**Hand-over note: spraying drone for rice contractors**

I spent two days with a contractor who sprays paddies for smallholders. His crews walk the fields with knapsack sprayers, which is slow and puts the chemical on the men. He wants a battery-driven multirotor spraying drone that two people can run from a pickup. He and his dealers would take about 200 a year. It is a mid-priced product: he will pay for reliability but compares every offer.

What it must do:

- Carry 10 litres (10 kg) of spray liquid.
- Stay up 12 minutes on one charge, on a flight that starts with a full tank.
- Cover a strip about 4 m wide from no more than 1 m above the crop, to keep drift down, at 2.5 litres a minute or more in all. He stocks ISO 8169 tips and caps and wants to keep using them.
- Weigh no more than 22 kg with batteries and an empty tank, so that two people can lift it.
- Go into a covered pickup bed with 2.0 m x 1.2 m x 0.7 m free, and be made ready in the field without tools.
- Let one person change batteries by hand between flights.
- Take liquid from a canister through an opening of at least 60 mm. A spill must not run onto batteries or electronics.
- Survive a touchdown at 0.5 m/s with a full tank, on uneven earth.

It works in 40 °C sun, rain, mud and its own spray mist, and gets rinsed every evening. Crews do their own repairs with ordinary hand tools, so damaged parts should come off one at a time.

Choice of processes and suppliers is open.

The designer's answer:

**Lift and flight time**

I start with mass. My budget is 17 kg dry. Adding up the pieces gives nearer 18.6 kg, and leads and hoses perhaps 0.9 kg more, so I size for 19.5 kg dry and 29.5 kg full: 289 N.

Four rotors would be simpler, but if one stops, the craft falls with its chemical. With six in alternating sense I can throttle back the opposite one, and the other four carry 72 N each; that takes about 2.3 N m, more than the motors can hold for long but enough to land, though without control of heading. So I take six rotors, each with 100 N peak thrust, 2.1 times the full weight in all. They stand 700 mm from the centre, hence 700 mm apart, and 660 mm propellers leave 40 mm between discs.

A rotor needs about 1.5 N m at 3,250 rpm for 46 N. At 48 N that is 1.57 N m, against a motor rated at 1.6 N m and 3.2 N m peak. The margin is thin, but it grows as the tank empties. Whether the rating holds in 40 °C air isn't shown: a bench run at 1.57 N m has to settle it, and if the motor overheats it needs a larger stator. The motor drives the propeller directly, since a reducer would add mass and wear. Two 6900 bearings carry the shaft; the 120 N I allow for a gust is about a tenth of one bearing's static rating.

Two 6-cell 16 Ah packs in series give 44.4 V and 710 Wh. At 46 N a rotor the craft draws 3.5 kW; holding a full tank, at 48 N, takes about 3.7 kW, which is 11.5 minutes to flat. A real flight is kinder: the liquid is gone in 3.5 minutes, and power falls roughly with mass to the power 1.5, to 2.0 kW. Twelve minutes then use about 0.45 kWh, 63% of the charge.

**Arms that don't hang on a latch**

With fixed arms the motors alone span 1.29 m the short way, too much for the 1.2 m bed. So the arms fold, 365 mm from the centre. With the hinge on top, 120 N at 335 mm would try to open the joint, and a latch 57 mm away would carry 700 N in flight. I put the pin 29 mm below the arm's axis instead. Thrust then closes the joint on its end faces, and the arm drops to stow. The hook only holds the arm's own weight on the ground: about 3.4 N m over 57 mm, or 60 N, and a few times that at touchdown. A thumb opens it.

Disc springs press the hinge on a friction washer so that the arm doesn't fall when it is unlatched. Nested in pairs they would give about 4 N m dry; if water takes half of that, the arm's 3.4 N m wins and a pod could drop on a hand. So they are nested in fours, which doubles the force to 2.7 kN and the friction to 8 N m, or 4 N m with half lost. What water really takes has to be tried on a wet hinge. Folding is stiffer for it: raising an arm takes up to 34 N at the pod.

The two side arms would swing their pods into the spray boom. Their folds are rolled by 6 degrees, which carries the hanging pods 38 mm forward and nearly 30 mm clear of the boom tube. Holes drilled askew in those tubes set the roll and keep the rotors upright in flight. Key screws set every arm, so a replacement needs no measuring.

The tubes are 34.9 mm aluminium. The outer one, with a 0.9 mm wall, sees 120 N x 290 mm at the edge of its sleeve: 34.8 N m over 798 mm³, or 44 MPa. The inner one has 1.2 mm and sees 66 N m at the outer root clamp, or 64 MPa. Two clamps 40 mm apart hold it between plates 48 mm apart, and that box also houses the power board.

Carbon tubes and plates would save about 1 kg. I stay with 6061: the mass limit allows it, and it can be laser-cut, drilled, tapped and anodised by ordinary shops.

**Reaching four metres**

Nozzles under the rotors would end 0.7 m from the middle and leave 1.3 m a side to the thin edge of one fan, which from 1 m up reaches 1.4 m at best. A boom takes the last nozzle to 1.39 m and leaves 0.61 m. It is 19 mm tube with a 0.9 mm wall, 2.8 m long, so it too must fold. Friction knuckles with wing nuts, at 865 mm, let the tips swing back by hand, or when they hit something.

Six size 015 tips pass 0.48 litres a minute each at 2 bar, 2.9 in all. The pump is a bought 5 litre diaphragm type. The two middle nozzles are 860 mm apart and the others 480 mm, so the fans have to overlap well in the middle.

**Keeping liquid and current apart**

The tank hangs between the legs, under the lift. It is rotationally moulded polyethylene with a 3 mm wall; a blow mould would be hard to pay for at 200 a year. It has only two openings, filler and sump. Everything else screws into twelve blind brass inserts, so no screw can start a leak.

The packs lie in a well in the tank's top. On top of the frame they would sit about 180 mm higher and block the electronics. They slide out forwards over a ramp. The 68 mm filler is at the other end, behind the frame and leaning back 30 degrees, so a spill runs away from them.

Both battery plugs are keyed and wired alike, so either pack fits either socket. Each arm has its own 60 A fuse, and a short there stops one rotor only. There is no stop button: pulling a plug isolates the craft. A main fuse that blows stops all six rotors, but without one a short ahead of the arm fuses could start a fire. So each pack has a 300 A fuse inside its case, which carries the 300 A of full thrust and blows only on a dead short. I put packs and leads at 25 milliohms, so that such a short draws about 2,000 A. Either fuse can break the 50 V of both packs. A stick command stops all rotors, and nobody should reach for a plug before they stand still.

Supply pair and throttle lead run inside each arm to a speed controller in the pod. They pass 22.5 mm above the hinge pin, so a 90 degree fold takes 35 mm of lead, which lies in waves in the tubes. Hoses are 12 mm at the pump and 9 mm along the boom, with a loose loop over each fold.

**Making and assembling it**

Flat metal pieces are laser-cut. Motor parts are turned, pods and hubs milled. The fold halves are sawn from extruded profile and then milled, 1,200 of each a year. Blades are moulded in glass-filled nylon, 1,200 of each hand; grooves thin their 8 mm roots so that these don't form voids. The cover is vacuum formed. The pump cover is injection moulded, and at 200 a year its tool is the hardest to justify.

Motors, pods and arms are built first. The arms slide into the lower plate's clamps, then the top plate closes the box. Legs, tank, boom and skids follow, and propellers go on last. In service a propeller comes off whole by four screws, through holes in its cap. The tank must be drained before the strainer is opened.

**Against the brief**

- 10 litres: met; gross volume is estimated at 12.4 litres.
- 12 minutes: met by calculation, with over a third of the charge left if it sprays from the start, but half a minute short if the tank stays full; to be confirmed in flight.
- 4 m strip: to be tested, above all the dose in the middle gap.
- Flow: met, 2.9 litres a minute. Tips and caps follow ISO 8169.
- Dry mass: met, about 19.5 kg, though over my 17 kg budget.
- Pickup bed: met, about 1.8 x 1.0 x 0.68 m folded, which leaves 20 mm of height.
- No tools: met; latches, blades and boom work by hand. Six slip-on foam holders are meant for the road, but aren't in the model yet: each is to grip an outer arm tube and take that arm's two blades in slots. They have to come off before flight.
- Battery change by hand: met, with straps, pull loops and plugs.
- Filler: met, 68 mm, with spills led to the rear.
- Touchdown: to be tested. On 460 mm legs the spray tips would stand only 42 mm above the ground, and a 50 mm clod under one skid, 550 mm from the other, would tilt the far tip down by 100 mm. So the legs are 550 mm long, which puts the tips 127 mm up and the skids 612 mm apart. The same clod then takes 89 mm and the boom's sag about 12 mm, and 26 mm are left. Whether the boom whips through those as it lands has to be tried. Longer legs are softer, so the blow on the skids doesn't grow: I estimate up to 195 MPa there at 0.7 m/s. Taken as cantilevers from their sockets, the legs share 1.8 kN at that speed. That is 446 N at 183 mm for each, or 81 N m over 337 mm³: 242 MPa, against 6061's yield of 276 MPa. That is with all four legs landing at once. On uneven earth one skid can touch first, and what its two legs then take must still be worked out; if it passes yield, the legs need a thicker wall.
- Weather and rinsing: to be tested. The bay is closed with grommets, foam bungs and silicone, except for a 3 mm port that drains it and gives the barometer outside pressure. Work in 40 °C sun stays open until the motor's bench run.
- Repair piece by piece: met for arms, propellers, legs and boom tips; bonded fold joints are replaced with their tubes.
- Price: not costed.

The trial of the wet hinge holds up the release, and so do the motor's bench run and the sum for a landing on one skid.

design.py (build123d, millimetres) builds the pieces and their assembly, and ends with product, the parts list, where each made piece names the folder of its shop programs. Its other words: bodies: what moves as one, the first standing still; joins: how the copies of a body hold; joints: a tree, each at 0 in the pose drawn; stops: copies that meet at the end of a range; springs: their two ends; cables: drawn only; order: each copy with the way it comes from, and how far; show: about six seconds of the product at work; carries: the load of its use; yearly: how many are made in a year; spec: the ratings, loads, sizes and flows of such a product; drives: what moves each axis; tools: tool points with their payload; balances: it walks, flies, swims or balances; tolerances: datums, sizes and fits that matter, by piece. Part 1 of 4:

FILE: design.py
"""Six-rotor crop sprayer with folding arms, a 10 litre tank and a six-nozzle boom."""

import functools
import math

from build123d import *


# ---------------------------------------------------------------- sizes
PLATE, SHEET, CLAMP_T = 2.28, 1.52, 9.53
ARM_D, TUBE_D = 34.925, 19.05
LEG_WALL, INNER_WALL, LIGHT_WALL = 1.5, 1.2, 0.9  # the skids have the legs' wall; the light wall is that of outer arms, boom and rails
ARM_BORE, ROOT_BORE, TUBE_BORE, LEAD_IN = 35.1, 35, 19.2, 0.4
CLEAR = {3: 3.4, 4: 4.5, 5: 5.5}
PITCH = {3: 0.5, 4: 0.7, 5: 0.8}
BOLT_FIT, KEY_HOLE = 4.2, 4.1  # close holes for M4 cross bolts, and for the tips of the M4 screws that key the arm tubes
CLINCH_HOLE = 4.2  # for self-clinching M3 nuts and standoffs
WASHER_D, WASHER_T = 15, 1.2  # ISO 7093 M5

# Layout
ARMS, ROTOR_R, FOLD_R, ARM_Z = 6, 700, 365, 505
ROTOR_ANGLES = (-55, -50, -50, -50, -58, 0)  # rotors 1, 3 and 5 turn clockwise seen from above
FOLD_ROLLS = (-6, 0, 0, 6, 0, 0)  # the side arms' folds are set askew by their tubes' key holes, so that their pods swing down in front of the boom
SIDE_ARMS = {0: "Right", 3: "Left"}

# Centre frame
BAY = 48
BAY_Z0, BAY_Z1 = ARM_Z - BAY / 2, ARM_Z + BAY / 2
BELLY_Z, DECK_Z = BAY_Z0 - PLATE, BAY_Z1 + PLATE
PLATE_R, PLATE_NOSE, PLATE_BREAK = 152, 56, 0.3  # the rims are broken on both faces
ROOT_RS, ROOT_W, ROOT_BOLT_Y, ROOT_GAP = (106, 146), 54, 22, 2
PANEL_R, PANEL_L, TAB_L, TAB_X, TAB_H = 141, 99, 14, 36, 2
SPACER_R, SPACER_D, SPACER_THREAD = 84, 6.35, 9
HATCH_R, CONTROLLER_TRAY = 74, (50, 184)  # the power board lifts out through the hatch
BOARD_D, BOARD_T, BOARD_POSTS, POST_H, XT60_R = 132, 2, (48, 28), 8, 56
BATTERY_PADS, BATTERY_HOLE, PUMP_PORT, CONTROL_PORT = ((2, -27), (1, -52)), 4.4, (-35, -21), (41, -14)  # plus and minus
XT60, XT60_PITCH, XT60_NOSE, XT60_PLUG_L, GRIP = (8.5, 15.5, 8.2), 7.2, (7, 13.5, 6.2), 18, 0.04
BOARD_Z = BELLY_Z + POST_H
SOCKET_X, SOCKET_Y, SOCKET_BODY, SOCKET_SCREW, POLE, SOCKET_KEY = 18.5, -115, (15, 30), 20, 7, 3  # side by side, with a finger's room between the plugs
GROMMETS, GROMMET_HOLE, LEAD_D = ((-22, -77), (-77, 15), (-77, 29)), 8, 4  # one for each lead that leaves the bay
BUNG_R, BUNG_T, BUNG_GRIP, BUNG_WAYS = 113, 6, 0.6, ((4, -8, 4.5), (-4, -8, 4.5), (0, 0, 3))  # y, z and diameter of each lead
AERIAL_AT, EYE_AT = (90, 88), (-130, 39)
STATIC_PORT_AT, STATIC_PORT_D = (0, 112), 3  # it gives the barometer the outside pressure, and drains the bay
EYE_DROP, EYE_R, EYE_WIRE, SNAP_L, SNAP_W, SNAP_WIRE, SNAP_SLOPE = 10, 7, 3.6, 60, 14, 1.6, 25
PAD, PAD_T, PAD_SEAT = 16, 3, DECK_Z + PLATE
CONTROLLER, RECEIVER, RECEIVER_Y = (46, 70, 16), (44, 24, 12), 64

# Cover
GASKET_RS, GASKET_T, COVER_SCREW_R, COVER_POST_H = (127, 139), 3, 133, 6  # the screws seat on posts, with the foam squeezed by a third
COVER_T, LEDGE_T, COVER_HOLE, COVER_WASHER_T = 1.5, 1.8, 5.5, 1
COVER_Z = BAY_Z1 + COVER_POST_H - LEDGE_T
SKIRT, SKIRT_H, SKIRT_CORNER, COVER_DRAFT = 147.5, 30, 30, 4
DOME = ((0, 117, 60), (19, 98, 50), (27.5, 96, 48))  # height, half across flats, corner radius
NOTCH_R, NOTCH_W, NOTCH_CORNER = 140, 60, 5

# Arm fold; its origin lies on the arm's axis between the two halves
SLEEVE_D, SLEEVE_FLATS, SLEEVE_L, SLEEVE_LIP, SLEEVE_HOLE, HOLE_CHAMFER = 41, 46, 45, 5, 28, 1
SLEEVE_SCREW_X, FLAT_W, FLAT_FLANK = 30, 9, 8  # short screws from both sides leave the cable way free
PIN_Z, PIN_D, KNUCKLE, TOE_L = -29, 6, 7, 9
FORK_W, FORK_GAP, TONGUE_W, BUSH_D, WEB_L = 25, 13, 12, 8, 22
# Sixteen disc springs, in four nests of four, press the tongue on a friction washer. It holds an unlatched arm off its stop, and keeps it folded
PIN_L, THRUST_D, DISC_D, DISC_STACK, BRAKE_D, BRAKE_T = 40, 9, 12.5, 11.5, 14, (FORK_GAP - TONGUE_W) / 2
THRUST_L = PIN_L - DISC_STACK - (FORK_W + TONGUE_W) / 2
KEEL_Z, PAD_Z, LUG_Z, LUG_W, LUG_GAP, ROOT_FILLET = -21, 22.5, 33.5, 16, 5.2, 4.2
LATCH_X, CATCH_X, LATCH_Z, LATCH_PIN_D, LATCH_PLAY = -12, 8, 28, 4, 0.3
HOOK_T, HOOK_TAIL, HOOK_LIFT, FOLD_ANGLE = 4.76, 27, 18, 90  # the arms drop until they hang upright
SPRING_X, SPRING_D, SPRING_WIRE, SPRING_L, SPRING_FREE, SPRING_SEAT = -28, 7, 0.7, 13, 17, 1.5
SPRING_Z = PAD_Z - SPRING_SEAT
ARM_START = 98

# Motor pod; its origin lies where the arm's axis meets the rotor's
MOTOR_D, POD_H, POD_WALL, POD_DECK = 75, SLEEVE_D, 2, 4
POD_NECK, POD_END, POD_SEAT, POD_WAY = 46, 80, 42, 22
EAR_Y, EAR_H, EAR_SCREWS, EAR_SCREW_Y = -30.5, 15, (-59, -73), -25.5
SLIT, SLIT_D, SLIT_END = 1.5, 50, (-64, -40)
POD_BOSS_R, POD_BOSS_D, POD_FILLET, POD_KEY_X = 32.5, 9, 5, -66
FLOOR_D, INLET_R, INLET_W, INLET_ARC = 73, 31, 7, 24  # six inlets, 780 mm2 in all, cool controller and motor and drain the pod
ESC_D, ESC_H, ESC_SCREW_Y, LAMP_X, LAMP_HOLE = 54, 9, 20, -31, 5
LAMP_ARMS, LAMP_L, LAMP_TILT = (2, 5), 46, 15
INNER_L, OUTER_L = FOLD_R - SLEEVE_LIP - ARM_START, ROTOR_R - POD_SEAT - FOLD_R - SLEEVE_LIP

# Motor
BEARING_BORE, BEARING_D, BEARING_W, BEARING_ZS = 10, 22, 6, (-2, 20)  # 6900-2RS with C3 clearance
BEARING_SEAT_D, BEARING_SEAT_BAND = 21.98, (-0.011, 0.002)  # 22 P6: the outer rings stay tight in the warm base
PILOT_D, PILOT_SEAT, PILOT_H, PILOT_RELIEF, LIP_D = 26.95, 27, 2, 0.3, 19.5  # the pilot only centres: the base bears on its flange
BASE_T, BASE_BOSS_D, BASE_BOSS_H, TOWER_D, TOWER_H, STATOR_SEAT_D = 4, 44, 7, 28, 27, 30
MOTOR_SCREW_R, VENT_R, VENT_D = 17.5, 28.5, 11
STATOR_Z, STATOR_D, STATOR_H, SLOTS, POLES, AIR_GAP = 12, 64, 15, 24, 28, 0.4
BELL_Z, BELL_BORE, MAGNET_TOP, BELL_FLOOR, BELL_TOP, BELL_BOSS_D, HUB_Z = 5, 72, 28, 30.5, 33, 36, 36.5
BELL_STEP_D, BELL_VENT_R, BELL_VENT_D, BELL_BREAK = 68, 26, 13, 0.3
SHAFT_SEAT_D, SHAFT_HEAD_D, SHAFT_HEAD_H, WAVE_T, RETAINER_T, SHAFT_THREAD, PRESS = 13.5, 17, 3, 0.5, 1.9, 10, 0.04

# Propeller
PROP_D, PIVOT_X, ROOT_D, ROOT_T, BLADE_FOLD = 660, 34, 28, 8, 109
HUB_T, HUB_W, HUB_SCREW_R, HUB_SEAT_Z, CAP_T = 9.5, 22, 13, 5, 3.04
PIVOT_D, PIVOT_SEAT, BLADE_HOLE, BUSH_BORE, CAP_HOLE = 10, 2, 10.2, 5.2, 5.1
SHIM_D, SHIM_T, DISC_H = 20, 0.5, 0.7  # a disc spring presses each blade with 250 N, for 0.7 N m of friction
HUB_BOSS_H = HUB_T + ROOT_T + 2 * SHIM_T + DISC_H
BLADE_Z, CAP_Z = HUB_Z + HUB_T + SHIM_T + ROOT_T / 2, HUB_Z + HUB_BOSS_H
CORE_W, CORE_WEB, CORE_R, CORE_YS, CORE_END = 1.8, 3.2, 9.5, (-9.3, -3.1, 3.1, 9.3), 37  # grooves in both faces of the thick root keep it free of voids
SHANK_L, BLADE_L = 16, PROP_D / 2 - PIVOT_X
# from the pivot: distance, leading edge y and z, chord, pitch angle, thickness, thickness of the edges
BLADE_ROWS = ((SHANK_L, ROOT_D / 2, 0, ROOT_D, 0, ROOT_T, ROOT_T), (28, 14.5, 0.5, 30, 3, 6.4, 5.4), (44, 15.5, 2.5, 38, 11, 5, 3.2), (64, 18, 4, 50, 18, 4.7, 1.6),
              (88, 20, 4.5, 58, 20, 4.4, 1), (120, 19, 5, 54, 18, 4, 1), (160, 17, 6, 47, 15, 3.6, 1), (205, 14, 7, 39, 12, 3.1, 1),
              (250, 10, 8, 30, 10, 2.5, 1), (280, 6, 9, 22, 8, 2, 1), (BLADE_L, 0, 9.5, 11, 7, 1.4, 1))

# Mast
MAST_R, MAST_ARM, MAST_D, MAST_L, MAST_THREAD, FOOT_D, FOOT_TOP, FOOT_EAR, FOOT_SCREW_Z = 232, 3, 6.35, 47, 7, 43, 30, 30, -25.5
FOOT_W, MAST_RELIEF, MAST_SEAT, MAST_HOLE, PUCK_D, PUCK_H = 14, 1.5, 10, 6.5, 50, 12

# Landing gear
LEAN, LEG_Y, LEG_L, SKID_L, FOAM_D, FOAM_L, FOAM_BORE = 20, 63, 550, 486, 36, 160, 18.4
SIN, COS = math.sin(math.radians(LEAN)), math.cos(math.radians(LEAN))
LEG_DROP = 90  # the legs reach so far, along their slope, below the level from which all heights here count; it keeps the spray tips 127 mm off the ground
STAND = LEG_DROP * COS  # the finished craft is raised by this, so that it stands on the floor
SKID_X, SKID_Z = 275 + LEG_DROP * SIN, FOAM_D / 2 - LEG_DROP * COS
LEG_RUN = (BELLY_Z - SKID_Z) / COS  # along the leg, from the skid's axis to the lower plate
TEE_D, TEE_L, TEE_H, TEE_FLOOR, TEE_BOLT_Z, TEE_FLATS, TEE_BORE, TEE_THROAT = 25, 44, 44, 12.5, 31, 29, 19.3, 17
LEG_SOCKET_D, LEG_SOCKET_W, LEG_SOCKET_L, LEG_SOCKET_HEAD, LEG_BOLT = 26, 24, 46, 12, 14
LEG_FLANGE, LEG_FLANGE_T, LEG_SCREWS, LEG_THREAD, LEG_BARREL = 26, 8, (-20, 4), (9, 11.5), 25.8
LEG_SOCKET_FLOOR = LEG_RUN - TEE_FLOOR - LEG_L
GUSSET_POST, GUSSET_TOE = 14, (12.5, 10)
RING_D, RING_L, RING_BOLT, RING_EAR, RING_BACK, RING_SLIT = 25, 18, 16, 22, 6, 2
RAIL_L, RAIL_SPACER_D = 180, 8
TIE_ZS, TIE_W = (435, 475), 3.6

# Tank; it is a faceted core, rounded all over
TANK_WALL, TANK_ROUND = 3, 12
# height, and the core's reach to the side, front, rear, front corner and rear corner
TANK_ROWS = ((190, 52, 108, 45, 98, 55), (255, 114, 172.25, 134, 170, 143), (305, 122, 174, 166, 180, 176), (373, 100, 146, 154, 157, 153))
BELT_Z, TANK_TOP, TANK_BOTTOM = TANK_ROWS[2][0], TANK_ROWS[3][0] + TANK_ROUND, TANK_ROWS[0][0] - TANK_ROUND
GROOVES, GROOVE_R, GROOVE_DEEP = ((0, -92, -84), (1, -84, -68), (0, 5, 32)), 12, 4  # row below, y there and at the next row
SHOULDER_X, SHOULDER_W, SHOULDER_H, SHOULDER_ROUND, TANK_BOLT_Y = 163, 92, 72, 7, 27
WELL_W, WELL_BACK, WELL_Y, WELL_Z, WELL_ROUND, WELL_DRAFT = 170, 92, -10, 346, 8, 2
RAMP_Y, RAMP_SLOPE = -110, 24  # a pack that is pulled by its loop rides up this ramp and out
GUTTER_W, GUTTER_FALL = 18, 3  # the crease in the tank's front drains the well
SNOUT_Y, SNOUT_Z, SNOUT_TILT, SNOUT_W, SNOUT_ROUND, SNOUT_DRAFT = 188, 372, 30, 112, 8, 3  # the filler leans back, clear of the frame and away from the packs
SNOUT_YS, SNOUT_CHIN = (130, 232), (100, 240)  # front and rear at the belt; y and z where its underside starts
NECK_D, NECK_H, NECK_PITCH, NECK_HOLE, NECK_BORE, NECK_FOOT = 80, 18, 3, 72, 68, 2
SUMP_Y, SUMP_HOLE, SUMP_BORE, SPIN_PLAY = -10, 24, 20, 0.2
INSERT_D, INSERT_L, COLLAR_D, COLLAR_T, INSERT_THREAD = 8, 11, 14, 2, 11.5  # blind, so that no screw pierces the wall
SEAL_T, SQUEEZE, CAP_THREAD, RELIEF = 2, 0.3, 13, 4
FILLER_D, FILLER_H, VENT_HOLE, RELIEF_HOLE, RELIEF_X, UMBRELLA_D = 88, 19, 6, 2, 6, 18
OUTLET_D, OUTLET_H, NIPPLE_D, NIPPLE_L, NIPPLE_BORE, FINE = 38, 23, 20, 12, 10, 1.5
UNION_FLATS, UNION_GAP, UNION_LIP, SPIGOT_D = 26, 2, 3, 14.5  # the strainer turns in its union nut until that is tight
RAIL_Z = BELT_Z - COLLAR_T - TUBE_D / 2
RAIL_RUN = (RAIL_Z + RING_D * SIN - SKID_Z) / COS
RAIL_X = SKID_X - RAIL_RUN * SIN - RING_D * COS

# Battery
PACK, TRAY_SCREWS, STRAP_Y, STRAP_W, STRAP_T, MAT_T = (76, 188, 63), (50, 74), 48, 20, 1.5, 6
TRAY_W, STRAP_SLOT, PULL_LOOP, PULL_Z, PACK_LEADS = 162, (2.5, 22), (56, 28, 20), 14, (-20, 46)
TRAY_Z = WELL_Z + COLLAR_T
PACK_Z = TRAY_Z + SHEET + MAT_T

# Pump; its origin lies on the tank's front, with y into the tank
PUMP_Z, PUMP_LEAN, BRACKET_SCREWS, PUMP_SCREWS, PUMP_SCREW_ZS = 278, 2, (27, 13), 30, (-45, -65)
BRACKET_W, BRACKET_ZS, BRACKET_FLANGE, BRACKET_BEND, HOOD_SCREW_Y, HOOD_SCREW_ZS = 80, (-73, 22), 20, 2, -14, (-55, 8)
HOOD_W, HOOD_DEEP, HOOD_ZS, HOOD_WALL, HOOD_ROUND, HOOD_DRAFT = 84.8, 57, (-75, 30), 2, 7, 1
HOOD_SHUT_OFF = 3  # the open lower edge leans so far, where cavity and core shut on each other
PUMP_D, PUMP_Y, PUMP_ZS, PORT_Z, PORT_X = 44, -30, (-105, -70, 18), -95, 38

# Boom
BOOM_Y, BOOM_Z, BOOM_FOLD_X, BOOM_TIP, BOOM_FOLD = LEG_Y - RING_D, 141, 865, 1400, 90
NOZZLE_XS, HOSE_DROP, BARB_X, STEM_END = (430, 910, 1390), 31, 36, 84
LAP, LAP_GAP, KNUCKLE_L, KNUCKLE_HOLE, PLUG_D, PLUG_L, PLUG_SCREW = 9.6, 1, 16, 5.1, 17, 28, 12
NECK_SQUARE, NECK_SLOT = (5.4, 3.5), (8.8, 5.5, 4)  # the square neck of a DIN 603 M5 bolt and its pocket
FRICTION_D = 18  # holds 3 N m under a hand-tight wing nut, against 0.9 from wind and yaw
NOZZLE_THREAD, NOZZLE_CAP_D, NOZZLE_CAP_H, NOZZLE_CAP_FLOOR = 18, 27, 21, 4
TIP_D, TIP_HOLE, TIP_FLANGE, TIP_FLATS = 12.3, 12.8, 15, 10  # tips and caps to ISO 8169
METER_X, SPLIT_X, LUG_T = -115, -185, 7
MAIN_HOSE, BOOM_HOSE = 12, 9

UP, DOWN = (Align.CENTER, Align.CENTER, Align.MIN), (Align.CENTER, Align.CENTER, Align.MAX)
CUT = Mode.SUBTRACT


# ---------------------------------------------------------------- features
def polar(r, degrees):
    return r * math.cos(math.radians(degrees)), r * math.sin(math.radians(degrees))


def ring_of(r, count, start=0):
    return [polar(r, start + 360 / count * k) for k in range(count)]


def corners(x, y):
    return [(x, y), (-x, y), (-x, -y), (x, -y)]


def rod(at, along, d, length, mode=Mode.ADD):
    add(Solid.make_cylinder(d / 2, length, Plane(at, z_dir=along)), mode=mode)


def bore(at, along, d, depth):
    rod(at, along, d, depth, CUT)


def lead_in(at, along, d, size=LEAD_IN):
    add(Solid.make_cone(d / 2 + size, d / 2, size, Plane(at, z_dir=along)), mode=CUT)


def drilled(at, along, d, depth):
    """A blind hole that ends in the drill's point."""
    bore(at, along, d, depth)
    add(Solid.make_cone(d / 2, 0, 0.3 * d, Plane(Vector(at) + Vector(along) * depth, z_dir=along)), mode=CUT)


def tapped(at, along, size, thread, depth):
    """A blind thread, with its tap drill below it."""
    bore(at, along, size, thread)
    drilled(at, along, size - PITCH[size], depth)


def outline(points):
    """A sketch through corners (u, v), or (u, v, radius) where one is rounded."""
    with BuildSketch(mode=Mode.PRIVATE) as sketch:
        with BuildLine():
            Polyline(*[p[:2] for p in points], close=True)
        make_face()
        for u, v, radius in (p for p in points if len(p) > 2):
            fillet(sketch.vertices().sort_by_distance((u, v, 0))[0], radius)
    return sketch.sketch


def half_section(points):
    """The sketch of a turned piece, from corners (diameter, z)."""
    return Plane.XZ * outline([(p[0] / 2, *p[1:]) for p in points])


def nearest(sketch, *points):
    return [sketch.vertices().sort_by_distance((*p, 0))[0] for p in points]


def make_washer(inside, outside, thickness):
    with BuildPart() as washer:
        with BuildSketch():
            Circle(outside / 2)
            Circle(inside / 2, mode=CUT)
        extrude(amount=thickness)
    return washer.part


def make_tube(d, wall, length, holes=()):
    """A tube along z, with cross holes (z, direction, diameter, walls)."""
    with BuildPart() as tube:
        Cylinder(d / 2, length, align=UP)
        Cylinder(d / 2 - wall, length, align=UP, mode=CUT)
        for z, way, size, walls in holes:
            bore(Vector(0, 0, z) - Vector(way) * d / 2, way, size, d * walls / 2)
    return tube.part


# ---------------------------------------------------------------- centre frame
SIDES = [30 + 60 * k for k in range(ARMS)]
ROOT_BOLTS = [tuple(Vector(r, s * ROOT_BOLT_Y).rotate(Axis.Z, 60 * k))[:2] for k in range(ARMS) for r in ROOT_RS for s in (1, -1)]
LEG_TOP_X = SKID_X - LEG_RUN * SIN
GUSSET_BOLT_AT, LEG_SCREW_AT = (corners(LEG_TOP_X + x, LEG_Y) for x in LEG_SCREWS)
SOCKET_AT, KEY_SCREW_AT = [(s * SOCKET_X, SOCKET_Y) for s in (1, -1)], ring_of(ROOT_RS[0], ARMS)
SOCKET_SCREW_AT = [(x, y + s * SOCKET_SCREW) for x, y in SOCKET_AT for s in (1, -1)]


def keyed(w, l, grow=0):
    """The section of a battery plug, with two corners cut off at its minus pole."""
    x, y, key = w / 2 + grow, l / 2 + grow, SOCKET_KEY + 0.6 * grow
    return outline([(x, y), (-x, y), (-x, key - y), (key - x, -y), (x - key, -y), (x, key - y)])


def plate_blank():
    """The outline and the holes that the two centre plates share."""
    with BuildSketch(mode=Mode.PRIVATE) as blank:
        add(outline([(*tuple(Vector(PLATE_R, s * PLATE_NOSE / 2).rotate(Axis.Z, 60 * k))[:2], 5) for k in range(ARMS) for s in (-1, 1)]))
        with Locations(*ROOT_BOLTS):
            Circle(CLEAR[4] / 2, mode=CUT)
        with Locations(*GUSSET_BOLT_AT):
            Circle(CLEAR[5] / 2, mode=CUT)
        with PolarLocations(SPACER_R, ARMS, 30):
            Circle(CLEAR[3] / 2, mode=CUT)
        with PolarLocations(PANEL_R + SHEET / 2, ARMS, 30):
            with Locations((0, TAB_X), (0, -TAB_X)):
                Rectangle(SHEET + 0.3, TAB_L + 0.3, mode=CUT)
    return blank.sketch


def lower_plate_plan():
    with BuildSketch(mode=Mode.PRIVATE) as plan:
        add(plate_blank())
        for points, d in ((LEG_SCREW_AT, CLEAR[5]), (SOCKET_SCREW_AT, CLEAR[3]), (corners(*BOARD_POSTS), CLINCH_HOLE), (GROMMETS, GROMMET_HOLE),
                          ([AERIAL_AT], 6.5), ([STATIC_PORT_AT], STATIC_PORT_D), ([EYE_AT, *KEY_SCREW_AT], CLEAR[4])):
            with Locations(*points):
                Circle(d / 2, mode=CUT)
        with Locations(*SOCKET_AT):
            add(keyed(*SOCKET_BODY, 0.3), mode=CUT)
    return plan.sketch


def top_plate_plan():
    with BuildSketch(mode=Mode.PRIVATE) as plan:
        add(plate_blank())
        Circle(HATCH_R, mode=CUT)
        with PolarLocations(COVER_SCREW_R, ARMS, 30):
            Circle(CLINCH_HOLE / 2, mode=CUT)
    return plan.sketch


def rims(plate):
    return [edge for face in plate.faces().filter_by(Plane.XY) for edge in face.outer_wire().edges()]


def make_lower_plate():
    """The floor of the electronics bay. The static port stays open; the bay's seams get a bead of silicone"""
    with BuildPart() as plate:
        extrude(lower_plate_plan(), amount=PLATE)
        chamfer(rims(plate), PLATE_BREAK)
    return plate.part


def make_top_plate():
    with BuildPart() as plate:
        extrude(top_plate_plan(), amount=PLATE)
        chamfer(rims(plate), PLATE_BREAK)
        for z, inward in ((0, 1), (PLATE, -1)):
            lead_in((0, 0, z), (0, 0, inward), 2 * HATCH_R, PLATE_BREAK)
    return plate.part


def make_controller_tray():
    """It bridges the hatch, on two of the spacer screws."""
    with BuildPart() as tray:
        with BuildSketch():
            RectangleRounded(*CONTROLLER_TRAY, 10)
            with PolarLocations(SPACER_R, 2, 90):
                Circle(CLEAR[3] / 2, mode=CUT)
        extrude(amount=PLATE)
    return tray.part


def make_side_panel():
    with BuildPart() as panel:
        with BuildSketch():
            Rectangle(PANEL_L, BAY - 0.5)
            with Locations((TAB_X, 0), (-TAB_X, 0)):
                Rectangle(TAB_L, BAY + 2 * TAB_H)
        extrude(amount=SHEET)
    return panel.part


def root_clamp_outline(hole):
    with BuildSketch(mode=Mode.PRIVATE) as clamp:
        RectangleRounded(ROOT_W, BAY, 1)
        Circle(hole / 2, mode=CUT)
        Rectangle(ROOT_W, ROOT_GAP, align=(Align.MIN, Align.CENTER), mode=CUT)
    return clamp.sketch


def make_root_clamp():
    """A slit collar between the plates. Its lower half is tapped for the screws from above and from below, and for the one that keys the tube."""
    with BuildPart() as clamp:
        extrude(root_clamp_outline(ROOT_BORE), amount=CLAMP_T)
        lead_in((0, 0, CLAMP_T), (0, 0, -1), ROOT_BORE)
        for s in (1, -1):
            bore((s * ROOT_BOLT_Y, 0, CLAMP_T / 2), (0, 1, 0), CLEAR[4], BAY / 2)
            bore((s * ROOT_BOLT_Y, 0, CLAMP_T / 2), (0, -1, 0), 4, BAY / 2)  # M4
        bore((0, 0, CLAMP_T / 2), (0, -1, 0), 4, BAY / 2)  # M4
    return clamp.part


def make_leg_gusset():
    """It stands on a leg's foot and ties it to the top plate, so that a sideways landing bends neither plate."""
    (post, screw), (toe_l, toe_h) = LEG_SCREWS, GUSSET_TOE
    heel, toe = post - GUSSET_POST / 2, screw + 6
    with BuildPart() as gusset:
        extrude(outline([(heel, 0), (toe, 0), (toe, toe_h), (toe - toe_l, toe_h, 2), (heel + GUSSET_POST, BAY), (heel, BAY)]), amount=CLAMP_T)
        for x in LEG_SCREWS:
            bore((x, 0, CLAMP_T / 2), (0, 1, 0), CLEAR[5], BAY)
    return gusset.part


def make_arm_bung():
    """It shuts the arm's bore against spray, and grips the three leads."""
    with BuildPart() as bung:
        with BuildSketch():
            Circle((ARM_D + BUNG_GRIP) / 2 - INNER_WALL)
            for y, z, d in BUNG_WAYS:
                with Locations((y, z)):
                    Circle(d / 2, mode=CUT)
        extrude(amount=BUNG_T)
    return bung.part


def make_spacer():
    with BuildPart() as spacer:
        revolve(half_section([(0, 0), (SPACER_D - 0.6, 0), (SPACER_D, 0.3), (SPACER_D, BAY - 0.3), (SPACER_D - 0.6, BAY), (0, BAY)]), Axis.Z)
        tapped((0, 0, 0), (0, 0, 1), 3, SPACER_THREAD, SPACER_THREAD + 2)
        tapped((0, 0, BAY), (0, 0, -1), 3, SPACER_THREAD, SPACER_THREAD + 2)
    return spacer.part


def make_power_board():
    with BuildPart() as board:
        with BuildSketch():
            Circle(BOARD_D / 2)
            with Locations(*corners(*BOARD_POSTS)):
                Circle(1.6, mode=CUT)
            with Locations(*BATTERY_PADS):
                Circle(BATTERY_HOLE / 2, mode=CUT)
            with PolarLocations(XT60_R, ARMS), GridLocations(0, XT60_PITCH, 1, 2):
                Circle(1.35, mode=CUT)
        extrude(amount=BOARD_T)
    return board.part


def make_damping_pad():
    with BuildPart() as pad:
        with BuildSketch():
            RectangleRounded(PAD, PAD, 2)
        extrude(amount=PAD_T)
    return pad.part


def make_cover_gasket():
    with BuildPart() as gasket:
        with BuildSketch():
            Circle(GASKET_RS[1])
            Circle(GASKET_RS[0], mode=CUT)
            with PolarLocations(COVER_SCREW_R, ARMS, 30):
                Circle(CLINCH_HOLE / 2, mode=CUT)
        extrude(amount=GASKET_T)
    return gasket.part


def hexagon(z, half, corner):
    return Plane.XY.offset(z) * outline([(*p, corner) for p in ring_of(half / math.cos(math.radians(30)), 6)])


@functools.cache
def cover_body(grow, depth):
    """The cover's inside, grown by so much, down to that depth under its ledge."""
    flare, ledge = depth * math.tan(math.radians(COVER_DRAFT)), grow * LEDGE_T / COVER_T
    (_, foot, foot_corner), (knee_z, knee, knee_corner), (top_z, top, top_corner) = DOME
    with BuildPart(mode=Mode.PRIVATE) as body:
        loft([hexagon(-depth, SKIRT + flare + grow, SKIRT_CORNER + flare + grow), hexagon(ledge, SKIRT + grow, SKIRT_CORNER + grow)], ruled=True)
        fillet(body.edges().group_by(Axis.Z)[-1], 2 + grow)
        loft([hexagon(ledge, foot + 0.4 * grow, foot_corner), hexagon(knee_z + 0.6 * grow, knee + 0.9 * grow, knee_corner), hexagon(top_z + grow, top + 0.8 * grow, top_corner)], ruled=True)
        fillet(body.edges().group_by(Axis.Z)[-1], 3 + grow)
    return body.part


def cover_notches():
    with BuildSketch(mode=Mode.PRIVATE) as notches:
        with PolarLocations(NOTCH_R, ARMS):
            RectangleRounded(36, NOTCH_W, NOTCH_CORNER, align=(Align.MIN, Align.CENTER))
    return notches.sketch


def make_cover():
    with BuildPart() as cover:
        add(cover_body(COVER_T, SKIRT_H))
        add(cover_body(0, SKIRT_H + 1), mode=CUT)
        extrude(cover_notches(), amount=SKIRT_H + 1, both=True, mode=CUT)
        for x, y in ring_of(COVER_SCREW_R, ARMS, 30):
            bore((x, y, 0), (0, 0, 1), COVER_HOLE, LEDGE_T)
    return cover.part


def make_mast_foot():
    with BuildPart() as foot:
        with BuildSketch():
            Circle(FOOT_D / 2)
            add(outline([(-FOOT_W / 2, -FOOT_EAR, 1), (FOOT_W / 2, -FOOT_EAR, 1), (FOOT_W / 2, FOOT_TOP, 2), (-FOOT_W / 2, FOOT_TOP, 2)]))
            Circle(ARM_BORE / 2, mode=CUT)
            with Locations((0, -FOOT_EAR)):
                Rectangle(2, FOOT_EAR, mode=CUT)
        extrude(amount=CLAMP_T)
        drilled((0, FOOT_TOP, CLAMP_T / 2), (0, -1, 0), MAST_HOLE, MAST_SEAT)
        bore((0, FOOT_SCREW_Z, CLAMP_T / 2), (1, 0, 0), CLEAR[3], 8)
        bore((0, FOOT_SCREW_Z, CLAMP_T / 2), (-1, 0, 0), 3, 8)  # M3
    return foot.part


MAST_HEEL = [(MAST_D - 1, -MAST_SEAT), (MAST_D, 0.5 - MAST_SEAT)]
MAST_HEAD = [(d, MAST_L + z) for d, z in ((4, MAST_THREAD), (5, MAST_THREAD - 0.5), (5, MAST_RELIEF), (3.8, MAST_RELIEF), (3.8, 0), (MAST_D, 0))]  # M5


def make_mast():
    with BuildPart() as mast:
        revolve(half_section([(0, -MAST_SEAT), *MAST_HEEL, *MAST_HEAD[::-1], (0, MAST_L + MAST_THREAD)]), Axis.Z)
    return mast.part


# ---------------------------------------------------------------- arms
STOP_Z = PIN_Z - TOE_L
TOE_X = PIN_Z + SLEEVE_D / 2  # this face of the tongue meets the flat between the fork's cheeks when the arm hangs
FORK_KEEL = [(-SLEEVE_L, KEEL_Z), (-WEB_L, KEEL_Z, ROOT_FILLET), (-5, STOP_Z, 7), (KNUCKLE, STOP_Z, 6.5), (KNUCKLE, PIN_Z + KNUCKLE, 4), (0, PIN_Z + KNUCKLE)]
FORK_LUGS = [(0, LUG_Z, 3), (LATCH_X - 5, LUG_Z, 4), (LATCH_X - 8, PAD_Z, ROOT_FILLET), (-SLEEVE_L, PAD_Z)]
TONGUE_KEEL = [(0, PIN_Z + KNUCKLE), (-5.5, PIN_Z + KNUCKLE, 3), (TOE_X, PIN_Z, 4), (TOE_X, STOP_Z, 1), (5, STOP_Z, 7), (WEB_L, KEEL_Z, ROOT_FILLET), (SLEEVE_L, KEEL_Z)]
TONGUE_LUGS = [(SLEEVE_L, PAD_Z), (CATCH_X + 8, PAD_Z, ROOT_FILLET), (CATCH_X + 5, LUG_Z, 4), (0, LUG_Z, 3)]


def inner_holes(roll):
    """For the fork's two screws, and for the screw that keys the tube in the frame."""
    return [(INNER_L + SLEEVE_LIP - SLEEVE_SCREW_X, (1, 0, 0), KEY_HOLE, 2), (ROOT_RS[0] - ARM_START, (*polar(1, 90 - roll), 0), KEY_HOLE, 1)]


def outer_holes(roll):
    """For the tongue's two screws, and for the screw that keys the pod upright."""
    return [(SLEEVE_SCREW_X - SLEEVE_LIP, (1, 0, 0), KEY_HOLE, 2), (OUTER_L + POD_SEAT + POD_KEY_X, (*polar(1, 180 - roll), 0), KEY_HOLE, 1)]


def make_inner_tube():
    return make_tube(ARM_D, INNER_WALL, INNER_L, inner_holes(0))


def make_right_inner_tube():
    return make_tube(ARM_D, INNER_WALL, INNER_L, inner_holes(FOLD_ROLLS[0]))


def make_left_inner_tube():
    return make_tube(ARM_D, INNER_WALL, INNER_L, inner_holes(FOLD_ROLLS[3]))


def make_outer_tube():
    return make_tube(ARM_D, LIGHT_WALL, OUTER_L, outer_holes(0))


def make_right_outer_tube():
    return make_tube(ARM_D, LIGHT_WALL, OUTER_L, outer_holes(FOLD_ROLLS[0]))


def make_left_outer_tube():
    return make_tube(ARM_D, LIGHT_WALL, OUTER_L, outer_holes(FOLD_ROLLS[3]))


def screw_flat(side):
    """The section of a rib along a sleeve, thick enough for an M4 thread."""
    half = [(0, FLAT_W / 2 + FLAT_FLANK), (SLEEVE_FLATS / 2 - FLAT_FLANK, FLAT_W / 2 + FLAT_FLANK), (SLEEVE_FLATS / 2, FLAT_W / 2)]
    return outline([(side * y, -side * z) for y, z in half] + [(side * y, side * z) for y, z in half[::-1]])


def fold_section(keel, gap=0):
    """The extruded section of a fold half: a sleeve with two lugs on top and a keel, which a gap makes a fork."""
    with BuildSketch(mode=Mode.PRIVATE) as section:
        Circle(SLEEVE_D / 2)
        add([screw_flat(1), screw_flat(-1)])
        add(outline([(-LUG_W / 2, 0), (LUG_W / 2, 0), (LUG_W / 2, LUG_Z), (LUG_GAP / 2, LUG_Z), (LUG_GAP / 2, PAD_Z), (-LUG_GAP / 2, PAD_Z), (-LUG_GAP / 2, LUG_Z), (-LUG_W / 2, LUG_Z)]))
        Rectangle(keel, -STOP_Z, align=(Align.CENTER, Align.MAX))
        if gap:
            with Locations((0, -SLEEVE_D / 2)):
                Rectangle(gap, SLEEVE_D, align=(Align.CENTER, Align.MAX), mode=CUT)
        Circle(SLEEVE_HOLE / 2, mode=CUT)
    return section.sketch


def fold_half(section, side, way, pin_hole, latch_pin_x):
    with BuildPart(mode=Mode.PRIVATE) as half:
        extrude(Plane.YZ * section, amount=SLEEVE_L, both=True)
        extrude(Plane.XZ * outline(side), amount=SLEEVE_D, both=True, mode=Mode.INTERSECT)
        mouth = Vector(way * SLEEVE_L, 0, 0)
        bore(mouth, (-way, 0, 0), ARM_BORE, SLEEVE_L - SLEEVE_LIP)
        lead_in(mouth, (-way, 0, 0), ARM_BORE)
        lead_in((0, 0, 0), (way, 0, 0), SLEEVE_HOLE, HOLE_CHAMFER)
        for x, z, d in ((0, PIN_Z, pin_hole), (latch_pin_x, LATCH_Z, LATCH_PIN_D), (way * SLEEVE_SCREW_X, 0, 4)):  # M4
            bore((x, -SLEEVE_D, z), (0, 1, 0), d, 2 * SLEEVE_D)
    return half.part


def make_fold_fork():
    with BuildPart() as fork:
        add(fold_half(fold_section(FORK_W, FORK_GAP), FORK_KEEL + FORK_LUGS, -1, PIN_D, LATCH_X))
        bore((SPRING_X, 0, PAD_Z), (0, 0, -1), SPRING_D + 0.5, SPRING_SEAT)
        bore((0, 0, PIN_Z), (0, 1, 0), THRUST_D, FORK_W)
    return fork.part


def make_fold_tongue():
    with BuildPart() as tongue:
        add(fold_half(fold_section(TONGUE_W), TONGUE_KEEL + TONGUE_LUGS, 1, BUSH_D, CATCH_X))
    return tongue.part


FOLD_BUSH = [(PIN_D + 0.03, 0), (BUSH_D - 0.3, 0), (BUSH_D + PRESS, 0.5), (BUSH_D + PRESS, TONGUE_W), (PIN_D + 0.03, TONGUE_W)]


def make_fold_bush():
    with BuildPart() as bush:
        revolve(half_section(FOLD_BUSH), Axis.Z)
    return bush.part


THRUST_SLEEVE = [(PIN_D + 0.03, 0), (THRUST_D - 0.44, 0), (THRUST_D - 0.04, 0.2), (THRUST_D - 0.04, THRUST_L), (PIN_D + 0.03, THRUST_L)]


def make_thrust_sleeve():
    """It carries the pin in one cheek of the fork, and passes the disc springs' force on to the tongue."""
    with BuildPart() as sleeve:
        revolve(half_section(THRUST_SLEEVE), Axis.Z)
    return sleeve.part


HOOK_HOLE, TANG = 4.2, 2.6


def make_latch_hook():
    """Its origin is its pivot. Its foot stands on the fork, so that the nose's ramp meets the catch pin as the arm comes up; a tang keeps the spring under the tail."""
    lift, back, foot = math.radians(HOOK_LIFT), LATCH_PIN_D / 2, PAD_Z - LATCH_Z
    heel = (foot + HOOK_TAIL * math.sin(lift)) / math.cos(lift)
    seat_z, throat = SPRING_Z + SPRING_L - LATCH_Z, CATCH_X - LATCH_X + LATCH_PIN_D / 2 + LATCH_PLAY
    with BuildPart() as hook:
        with BuildSketch():
            add(outline([(-HOOK_TAIL, 12, 2), (-HOOK_TAIL, heel), (-7, heel, 2), (-4, -4.5, 3.5), (6, -4.5), (8, foot), (11, foot), (13, back, 3), (throat, back), (throat, -3.5),
                         (throat + 1.5, -3.5), (throat + 8, 5, 1), (throat + 8, 11, 3), (-8, 10, 20)]))
            with Locations((SPRING_X - LATCH_X, seat_z)):
                Rectangle(SPRING_D + 3, seat_z, align=(Align.CENTER, Align.MAX), mode=CUT)
                Rectangle(TANG, TANG, align=(Align.CENTER, Align.MAX))
            Circle(HOOK_HOLE / 2, mode=CUT)
        extrude(amount=HOOK_T)
    return hook.part


def make_latch_spring():
    return make_washer(SPRING_D - 2 * SPRING_WIRE, SPRING_D, SPRING_L)


POD_BOSSES, MOTOR_SCREWS = ring_of(POD_BOSS_R, 3), ring_of(MOTOR_SCREW_R, 4, 45)
BASE_VENTS = [polar(VENT_R, a) for a in range(0, 360, 30) if a % 120]  # through motor base and pod deck, between the pod's bosses; one takes the phase leads
PHASE_WAY = (0, VENT_R)
FLOOR_THREAD = 8


def pod_plan():
    with BuildSketch(mode=Mode.PRIVATE) as plan:
        Circle(MOTOR_D / 2)
        add(outline([(-POD_END, EAR_Y), (0, EAR_Y), (0, SLEEVE_FLATS / 2), (-POD_END, SLEEVE_FLATS / 2)]))
        fillet(nearest(plan, *[(-math.sqrt(MOTOR_D**2 / 4 - y * y), y) for y in (EAR_Y, SLEEVE_FLATS / 2)]), 8)
    return plan.sketch


def pod_pocket():
    with BuildSketch(mode=Mode.PRIVATE) as pocket:
        Circle(MOTOR_D / 2 - POD_WALL)
        with Locations(*POD_BOSSES):
            Circle(POD_BOSS_D / 2, mode=CUT)
        fillet([v for v in pocket.vertices() if v.Y**2 > 1 and math.hypot(v.X, v.Y) > MOTOR_D / 2 - POD_WALL - 0.01], POD_FILLET)
    return pocket.sketch


def pod_collar():
    """The section of the clamp that takes the arm, in y and z."""
    with BuildSketch(mode=Mode.PRIVATE) as collar:
        Circle(SLEEVE_D / 2 - 0.3)
        add(outline([(EAR_Y, -EAR_H / 2, 1), (0, -EAR_H / 2), (0, EAR_H / 2), (EAR_Y, EAR_H / 2, 1)]))
        fillet(nearest(collar, (-19, EAR_H / 2), (-19, -EAR_H / 2)), ROOT_FILLET)
        add(screw_flat(1))
    return collar.sketch


def make_pod():
    top = POD_H / 2
    with BuildPart() as pod:
        extrude(pod_plan(), amount=top, both=True)
        with Locations((-POD_NECK, 0, 0)):
            Box(POD_END, MOTOR_D, 2 * POD_H, align=(Align.MAX, Align.CENTER, Align.CENTER), mode=CUT)
        extrude(Plane.YZ.offset(-POD_END) * pod_collar(), amount=POD_END - POD_NECK, dir=(1, 0, 0))
        extrude(Plane.XY.offset(-top) * pod_pocket(), amount=POD_H - POD_DECK, dir=(0, 0, 1), mode=CUT)
        bore((-POD_END, 0, 0), (1, 0, 0), ARM_BORE, POD_END - POD_SEAT)
        lead_in((-POD_END, 0, 0), (1, 0, 0), ARM_BORE)
        bore((-POD_END, 0, 0), (1, 0, 0), POD_WAY, POD_END - 25)
        with BuildSketch():
            with Locations((SLIT_END[0] - SLIT_D / 2, SLIT_END[1])):
                SlotCenterToCenter(SLIT_D, SLIT_D)
        extrude(amount=SLIT / 2, both=True, mode=CUT)
        for x in EAR_SCREWS:
            bore((x, EAR_SCREW_Y, 0), (0, 0, 1), CLEAR[4], EAR_H)
            bore((x, EAR_SCREW_Y, 0), (0, 0, -1), 4, EAR_H)  # M4
        bore((POD_KEY_X, 0, 0), (0, 1, 0), 4, SLEEVE_FLATS)  # M4
        bore((0, 0, top), (0, 0, -1), PILOT_SEAT, PILOT_H + PILOT_RELIEF)
        for at, d in [((0, 0), LIP_D)] + [(p, VENT_D) for p in BASE_VENTS] + [(p, CLEAR[4]) for p in MOTOR_SCREWS]:
            bore((*at, top), (0, 0, -1), d, POD_DECK)
        for at in POD_BOSSES:
            tapped((*at, -top), (0, 0, 1), 3, FLOOR_THREAD, FLOOR_THREAD + 2)
    return pod.part


def make_pod_floor():
    with BuildPart() as floor:
        with BuildSketch():
            Circle(FLOOR_D / 2)
            with PolarLocations(0, 6, 30):
                SlotArc(Edge.make_circle(INLET_R, start_angle=-INLET_ARC / 2, end_angle=INLET_ARC / 2), INLET_W, mode=CUT)
            with Locations(*POD_BOSSES, (0, ESC_SCREW_Y), (0, -ESC_SCREW_Y)):
                Circle(CLEAR[3] / 2, mode=CUT)
            with Locations((LAMP_X, 0)):  # takes a lamp
                Circle(LAMP_HOLE / 2, mode=CUT)
        extrude(amount=SHEET)
    return floor.part


# ---------------------------------------------------------------- motor and propeller
SEAT_TOP = BEARING_ZS[1] + BEARING_W
BASE_OUTSIDE = [(TOWER_D - 1, TOWER_H), (TOWER_D, TOWER_H - 0.5), (TOWER_D, STATOR_Z), (STATOR_SEAT_D, STATOR_Z), (STATOR_SEAT_D, BASE_BOSS_H), (BASE_BOSS_D, BASE_BOSS_H),
                (BASE_BOSS_D, BASE_T), (MOTOR_D - 1, BASE_T), (MOTOR_D, BASE_T - 0.5)]
BASE_UNDERSIDE = [(PILOT_D - 0.6, -PILOT_H), (PILOT_D, 0.3 - PILOT_H), (PILOT_D, 0), (MOTOR_D, 0)]
BASE_INSIDE = [(BEARING_D + 0.6, -PILOT_H), (BEARING_SEAT_D, 0.3 - PILOT_H), (BEARING_SEAT_D, SEAT_TOP), (LIP_D, SEAT_TOP), (LIP_D, TOWER_H)]
BELL_VENTS, HUB_SCREWS = ring_of(BELL_VENT_R, 8), ring_of(HUB_SCREW_R, 4, 45)
BELL_INSIDE = [(BELL_BORE + 0.6, BELL_Z), (BELL_BORE, BELL_Z + 0.3), (BELL_BORE, MAGNET_TOP), (BELL_STEP_D, MAGNET_TOP), (BELL_STEP_D, BELL_FLOOR), (SHAFT_SEAT_D, BELL_FLOOR)]
BELL_RIM = [(MOTOR_D - 2 * BELL_BREAK, BELL_Z), (MOTOR_D, BELL_Z + BELL_BREAK)]
BELL_CROWN = [(BELL_BOSS_D - 0.6, HUB_Z), (BELL_BOSS_D, HUB_Z - 0.3), (BELL_BOSS_D, BELL_TOP), (MOTOR_D - 4, BELL_TOP), (MOTOR_D, BELL_TOP - 2)]
SHAFT_OUTSIDE = [(BEARING_BORE - 0.6, BEARING_ZS[0]), (BEARING_BORE, BEARING_ZS[0] + 0.3), (BEARING_BORE, SEAT_TOP + WAVE_T), (SHAFT_SEAT_D - 0.3, SEAT_TOP + WAVE_T),
                 (SHAFT_SEAT_D + PRESS, SEAT_TOP + WAVE_T + 0.6), (SHAFT_SEAT_D + PRESS, HUB_Z), (SHAFT_HEAD_D - 0.04, HUB_Z), (SHAFT_HEAD_D - 0.04, HUB_Z + SHAFT_HEAD_H)]
RETAINER_D, SPACER_RING = 13.5, (LIP_D, BEARING_D - 0.1, BEARING_ZS[1] - BEARING_ZS[0] - BEARING_W)


def make_motor_base():
    with BuildPart() as base:
        revolve(half_section(BASE_OUTSIDE + BASE_UNDERSIDE[::-1] + BASE_INSIDE), Axis.Z)
        for at in MOTOR_SCREWS:
            bore((*at, 0), (0, 0, 1), 4, BASE_BOSS_H)  # M4
        for at in BASE_VENTS:
            bore((*at, 0), (0, 0, 1), VENT_D, BASE_T)
    return base.part


def make_motor_bell():
    """With magnets and shaft in place it is balanced to G6.3 with putty"""
    with BuildPart() as bell:
        revolve(half_section(BELL_INSIDE + [(SHAFT_SEAT_D, HUB_Z)] + BELL_CROWN + BELL_RIM[::-1]), Axis.Z)
        lead_in((0, 0, HUB_Z), (0, 0, -1), SHAFT_SEAT_D)
        for at in HUB_SCREWS:
            bore((*at, BELL_FLOOR), (0, 0, 1), 3, HUB_Z)  # M3
        for at in BELL_VENTS:
            bore((*at, BELL_FLOOR), (0, 0, 1), BELL_VENT_D, HUB_Z)
    return bell.part


def make_motor_shaft():
    with BuildPart() as shaft:
        revolve(half_section([(0, BEARING_ZS[0])] + SHAFT_OUTSIDE + [(0, HUB_Z + SHAFT_HEAD_H)]), Axis.Z)
        tapped((0, 0, BEARING_ZS[0]), (0, 0, 1), 4, SHAFT_THREAD, SHAFT_THREAD + 3)
    return shaft.part


def make_bearing_spacer():
    return make_washer(*SPACER_RING)


def make_shaft_retainer():
    return make_washer(CLEAR[4], RETAINER_D, RETAINER_T)


PIVOTS = [(PIVOT_X, 0), (-PIVOT_X, 0)]
HUB_COUNTERBORE = 6


def hub_plan():
    with BuildSketch(mode=Mode.PRIVATE) as plan:
        SlotCenterToCenter(2 * PIVOT_X, HUB_W)
        Circle(BELL_BOSS_D / 2)
        fillet(nearest(plan, *corners(14, HUB_W / 2)), 6)
    return plan.sketch


def make_hub():
    with BuildPart() as hub:
        extrude(hub_plan(), amount=HUB_T)
        Cylinder(BELL_BOSS_D / 2, HUB_BOSS_H, align=UP)
        bore((0, 0, 0), (0, 0, 1), SHAFT_HEAD_D, HUB_BOSS_H)
        for at in HUB_SCREWS:
            bore((*at, 0), (0, 0, 1), CLEAR[3], HUB_SEAT_Z)
            bore((*at, HUB_SEAT_Z), (0, 0, 1), HUB_COUNTERBORE, HUB_BOSS_H)
        for at in PIVOTS:
            bore((*at, 0), (0, 0, 1), 5, HUB_T)  # M5
            bore((*at, HUB_T), (0, 0, -1), PIVOT_D, PIVOT_SEAT)
    return hub.part


def make_hub_cap():
    with BuildPart() as cap:
        with BuildSketch():
            add(hub_plan())
            Circle(SHAFT_HEAD_D / 2, mode=CUT)
            with Locations(*PIVOTS):
                Circle(CAP_HOLE / 2, mode=CUT)
            with Locations(*HUB_SCREWS):  # for the key, so that the propeller comes off whole
                Circle(CLEAR[3] / 2, mode=CUT)
        extrude(amount=CAP_T)
    return cap.part


BUSH_Z = HUB_Z + HUB_T - PIVOT_SEAT
BUSH_L = CAP_Z - BUSH_Z

BLADE_BUSH = [(BUSH_BORE, 0), (PIVOT_D - 0.6, 0), (PIVOT_D - 0.03, 0.3), (PIVOT_D - 0.03, BUSH_L), (BUSH_BORE, BUSH_L)]


def make_blade_bush():
    """It carries the blade's pull, 1.9 kN at most. The screw clamps it between the cap and its seat's floor at full torque, and the blade turns free on it."""
    with BuildPart() as bush:
        revolve(half_section(BLADE_BUSH), Axis.Z)
    return bush.part


def blade_line(row, hand, side):
    """Points from the leading to the trailing edge: on the back (side 1), the face (-1) or the camber line (0)."""
    x, y, z, chord, pitch, thick, edge = row
    points = []
    for u in (0, 0.12, 0.3, 0.5, 0.75, 1):
        swell = (thick - edge) * 2.6 * math.sqrt(u) * (1 - u)
        camber = z - u * chord * math.sin(math.radians(pitch)) + 0.4 * swell
        points.append(Vector(x, hand * (y - u * chord * math.cos(math.radians(pitch))), camber + side * (edge + swell) / 2))
    return points


def blade_curve(row, hand, side):
    return Edge.make_spline(blade_line(row, hand, side), parameters=[0, 0.14, 0.31, 0.5, 0.75, 1])


def blade_section(row, hand):
    back, face = blade_curve(row, hand, 1), blade_curve(row, hand, -1)
    return Face(Wire([back, Edge.make_line(back @ 1, face @ 1), face, Edge.make_line(face @ 0, back @ 0)]))


def blade_cores(hand):
    with BuildPart(mode=Mode.PRIVATE) as cores:
        with BuildSketch():
            Circle(CORE_R + CORE_W / 2)
            Circle(CORE_R - CORE_W / 2, mode=CUT)
            for y in CORE_YS:
                start = math.sqrt(CORE_R**2 - y * y) - CORE_W / 3
                with Locations(((start + CORE_END) / 2, y)):
                    SlotOverall(CORE_END - start, CORE_W)
        extrude(amount=ROOT_T, both=True)
        Box(2 * SHANK_L, ROOT_D, CORE_WEB, mode=CUT)
        loft([blade_section((*row[:5], CORE_WEB, CORE_WEB), hand) for row in BLADE_ROWS[:3]], mode=CUT)
    return cores.part


@functools.cache
def make_blade(hand):
    """Its origin is its pivot. Hand 1 turns anticlockwise seen from above. Blades are paired to 0.1 g, and each propeller is balanced on a mandrel"""
    with BuildPart() as blade:
        with BuildSketch():
            Circle(ROOT_D / 2)
            Rectangle(SHANK_L, ROOT_D, align=(Align.MIN, Align.CENTER))
            Circle(BLADE_HOLE / 2, mode=CUT)
        extrude(amount=ROOT_T / 2, both=True)
        loft([blade_section(row, hand) for row in BLADE_ROWS])
        add(blade_cores(hand), mode=CUT)
    return blade.part


def make_blade_ccw():
    return make_blade(1)


def make_blade_cw():
    return make_blade(-1)


# ---------------------------------------------------------------- landing gear and boom
LEG_HOLES = [(TEE_BOLT_Z - TEE_FLOOR, (1, 0, 0), BOLT_FIT, 2), (LEG_L - LEG_BOLT, (0, 1, 0), BOLT_FIT, 2)]
SKID_HOLES = [(SKID_L / 2 + s * LEG_Y, (1, 0, 0), BOLT_FIT, 2) for s in (-1, 1)]
RAIL_HOLES = [(RAIL_L / 2 + s * TANK_BOLT_Y, (1, 0, 0), RAIL_SPACER_D + 0.1, 2) for s in (-1, 1)]
BOOM_L, WING_L = 2 * (BOOM_FOLD_X - KNUCKLE_L), BOOM_TIP - BOOM_FOLD_X - KNUCKLE_L
BOOM_HOLES = [(z, (0, 1, 0), CLEAR[4], 1) for z in (PLUG_SCREW, BOOM_L - PLUG_SCREW)]


def make_leg():
    return make_tube(TUBE_D, LEG_WALL, LEG_L, LEG_HOLES)


def make_skid():
    return make_tube(TUBE_D, LEG_WALL, SKID_L, SKID_HOLES)


def make_tank_rail():
    return make_tube(TUBE_D, LIGHT_WALL, RAIL_L, RAIL_HOLES)


def make_boom():
    return make_tube(TUBE_D, LIGHT_WALL, BOOM_L, BOOM_HOLES)


def make_boom_wing():
    return make_tube(TUBE_D, LIGHT_WALL, WING_L, BOOM_HOLES[:1])


def make_skid_sleeve():
    return make_washer(FOAM_BORE, FOAM_D, FOAM_L)


def on_flange(x, z, *radius):
    """A point given level with the lower plate, in the leg socket's own leaning x and z."""
    return (x * COS + z * SIN, z * COS - x * SIN, *radius)


def leg_socket_side():
    half = LEG_SOCKET_D / 2
    return outline([on_flange(half / COS, 0), on_flange(-LEG_FLANGE, 0), on_flange(-LEG_FLANGE, -LEG_FLANGE_T, 2),
                    on_flange((LEG_FLANGE_T * SIN - half) / COS, -LEG_FLANGE_T, 5), (-half, -LEG_SOCKET_L), (half, -LEG_SOCKET_L)])


def leg_socket_holes():
    """Mouth and direction of the two M5 threads."""
    return [((u, 0, w), (-SIN, 0, -COS)) for u, w in (on_flange(x, 0) for x in LEG_SCREWS)]


def make_leg_socket():
    """Its origin lies where the leg's axis, z, meets the lower plate."""
    with BuildPart() as socket:
        extrude(Plane.XZ * leg_socket_side(), amount=LEG_SOCKET_W / 2, both=True)
        with BuildSketch(Plane.XY.offset(-LEG_SOCKET_L)):
            Rectangle(2 * LEG_SOCKET_D, 2 * LEG_SOCKET_D)
            Circle(LEG_BARREL / 2, mode=CUT)
        extrude(amount=LEG_SOCKET_L - LEG_SOCKET_HEAD, mode=CUT)
        bore((0, 0, -LEG_SOCKET_L), (0, 0, 1), TUBE_BORE, LEG_SOCKET_L - LEG_SOCKET_FLOOR)
        lead_in((0, 0, -LEG_SOCKET_L), (0, 0, 1), TUBE_BORE)
        bore((0, -LEG_SOCKET_W, -LEG_SOCKET_FLOOR - LEG_BOLT), (0, 1, 0), BOLT_FIT, 2 * LEG_SOCKET_W)
        through, blind = leg_socket_holes()
        bore(*through, 5, LEG_FLANGE_T)  # M5
        tapped(*blind, 5, *LEG_THREAD)
    return socket.part


def make_skid_tee():
    """The skid runs through along y; the leg stands in it along z."""
    with BuildPart() as tee:
        rod((0, -TEE_L / 2, 0), (0, 1, 0), TEE_D, TEE_L)
        Cylinder(TEE_D / 2 - 0.2, TEE_H, align=UP)
        for z in (0, TEE_BOLT_Z):
            for s in (1, -1):
                add(Solid.make_cone(5.2, 4.7, TEE_FLATS / 2, Plane((0, 0, z), z_dir=(s, 0, 0))))
            bore((-TEE_FLATS, 0, z), (1, 0, 0), BOLT_FIT, 2 * TEE_FLATS)
        bore((0, -TEE_L / 2, 0), (0, 1, 0), TEE_BORE, TEE_L)
        bore((0, 0, TEE_FLOOR), (0, 0, 1), TEE_BORE, TEE_H)
        bore((0, 0, 0), (0, 0, 1), TEE_THROAT, TEE_FLOOR)
    return tee.part


def tube_clamp_section():
    with BuildSketch(mode=Mode.PRIVATE) as section:
        Circle(RING_D / 2)
        add(outline([(0, -RING_BACK), (RING_EAR, -RING_BACK, 1), (RING_EAR, RING_D / 2, 1), (0, RING_D / 2)]))
        Circle(TUBE_BORE / 2, mode=CUT)
    return section.sketch


def make_tube_clamp():
    """A slit ring with one flat face. Two of them, face to face on one bolt, join crossing tubes at any angle."""
    with BuildPart() as clamp:
        extrude(tube_clamp_section(), amount=RING_L / 2, both=True)
        Box(2 * RING_EAR, RING_SLIT, RING_L, align=(Align.MIN, Align.CENTER, Align.CENTER), mode=CUT)
        bore((RING_BOLT, -RING_D, 0), (0, 1, 0), CLEAR[5], 2 * RING_D)
    return clamp.part


KNUCKLE_PLAN = [(-KNUCKLE_L, -TUBE_D / 2), (TUBE_D / 2, -TUBE_D / 2, 9.5), (TUBE_D / 2, TUBE_D / 2), (-KNUCKLE_L, TUBE_D / 2)]


def neck_pocket():
    return outline([(*p, 1.65) for p in corners(NECK_SLOT[0] / 2, NECK_SLOT[1] / 2)])


def make_boom_knuckle():
    """Its origin is its pivot. The square corner of its lap stops the wing when it is straight."""
    with BuildPart() as knuckle:
        extrude(outline(KNUCKLE_PLAN), amount=TUBE_D / 2, both=True)
        with Locations((-LAP, 0, -LAP_GAP / 2)):
            Box(2 * TUBE_D, 2 * TUBE_D, TUBE_D, align=(Align.MIN, Align.CENTER, Align.MIN), mode=CUT)
        rod((-KNUCKLE_L, 0, 0), (-1, 0, 0), PLUG_D, PLUG_L)
        bore((0, 0, -TUBE_D), (0, 0, 1), KNUCKLE_HOLE, TUBE_D)
        extrude(Plane.XY.offset(-TUBE_D / 2) * neck_pocket(), amount=NECK_SLOT[2], dir=(0, 0, 1), mode=CUT)
        bore((-KNUCKLE_L - PLUG_SCREW, -TUBE_D, 0), (0, 1, 0), 4, 2 * TUBE_D)  # M4
    return knuckle.part


# ---------------------------------------------------------------- tank and spray gear
FACETS = ((0, 1), (180, 1), (270, 2), (90, 3), (225, 4), (315, 4), (45, 5), (135, 5))  # bearing, column of TANK_ROWS


def rounded_block(plane, w, l, h, draft, radius):
    with BuildPart(mode=Mode.PRIVATE) as block:
        with BuildSketch(plane):
            Rectangle(w, l)
        extrude(amount=h, taper=draft)
        fillet(block.edges(), radius)
    return block.part


FRONT_Y = (BELT_Z - PUMP_Z) * math.tan(math.radians(PUMP_LEAN)) - TANK_ROWS[2][2] - TANK_ROUND
pump_frame, neck_frame = Pos(0, FRONT_Y, PUMP_Z) * Rot(PUMP_LEAN, 0, 0), Pos(0, SNOUT_Y, SNOUT_Z) * Rot(-SNOUT_TILT, 0, 0)
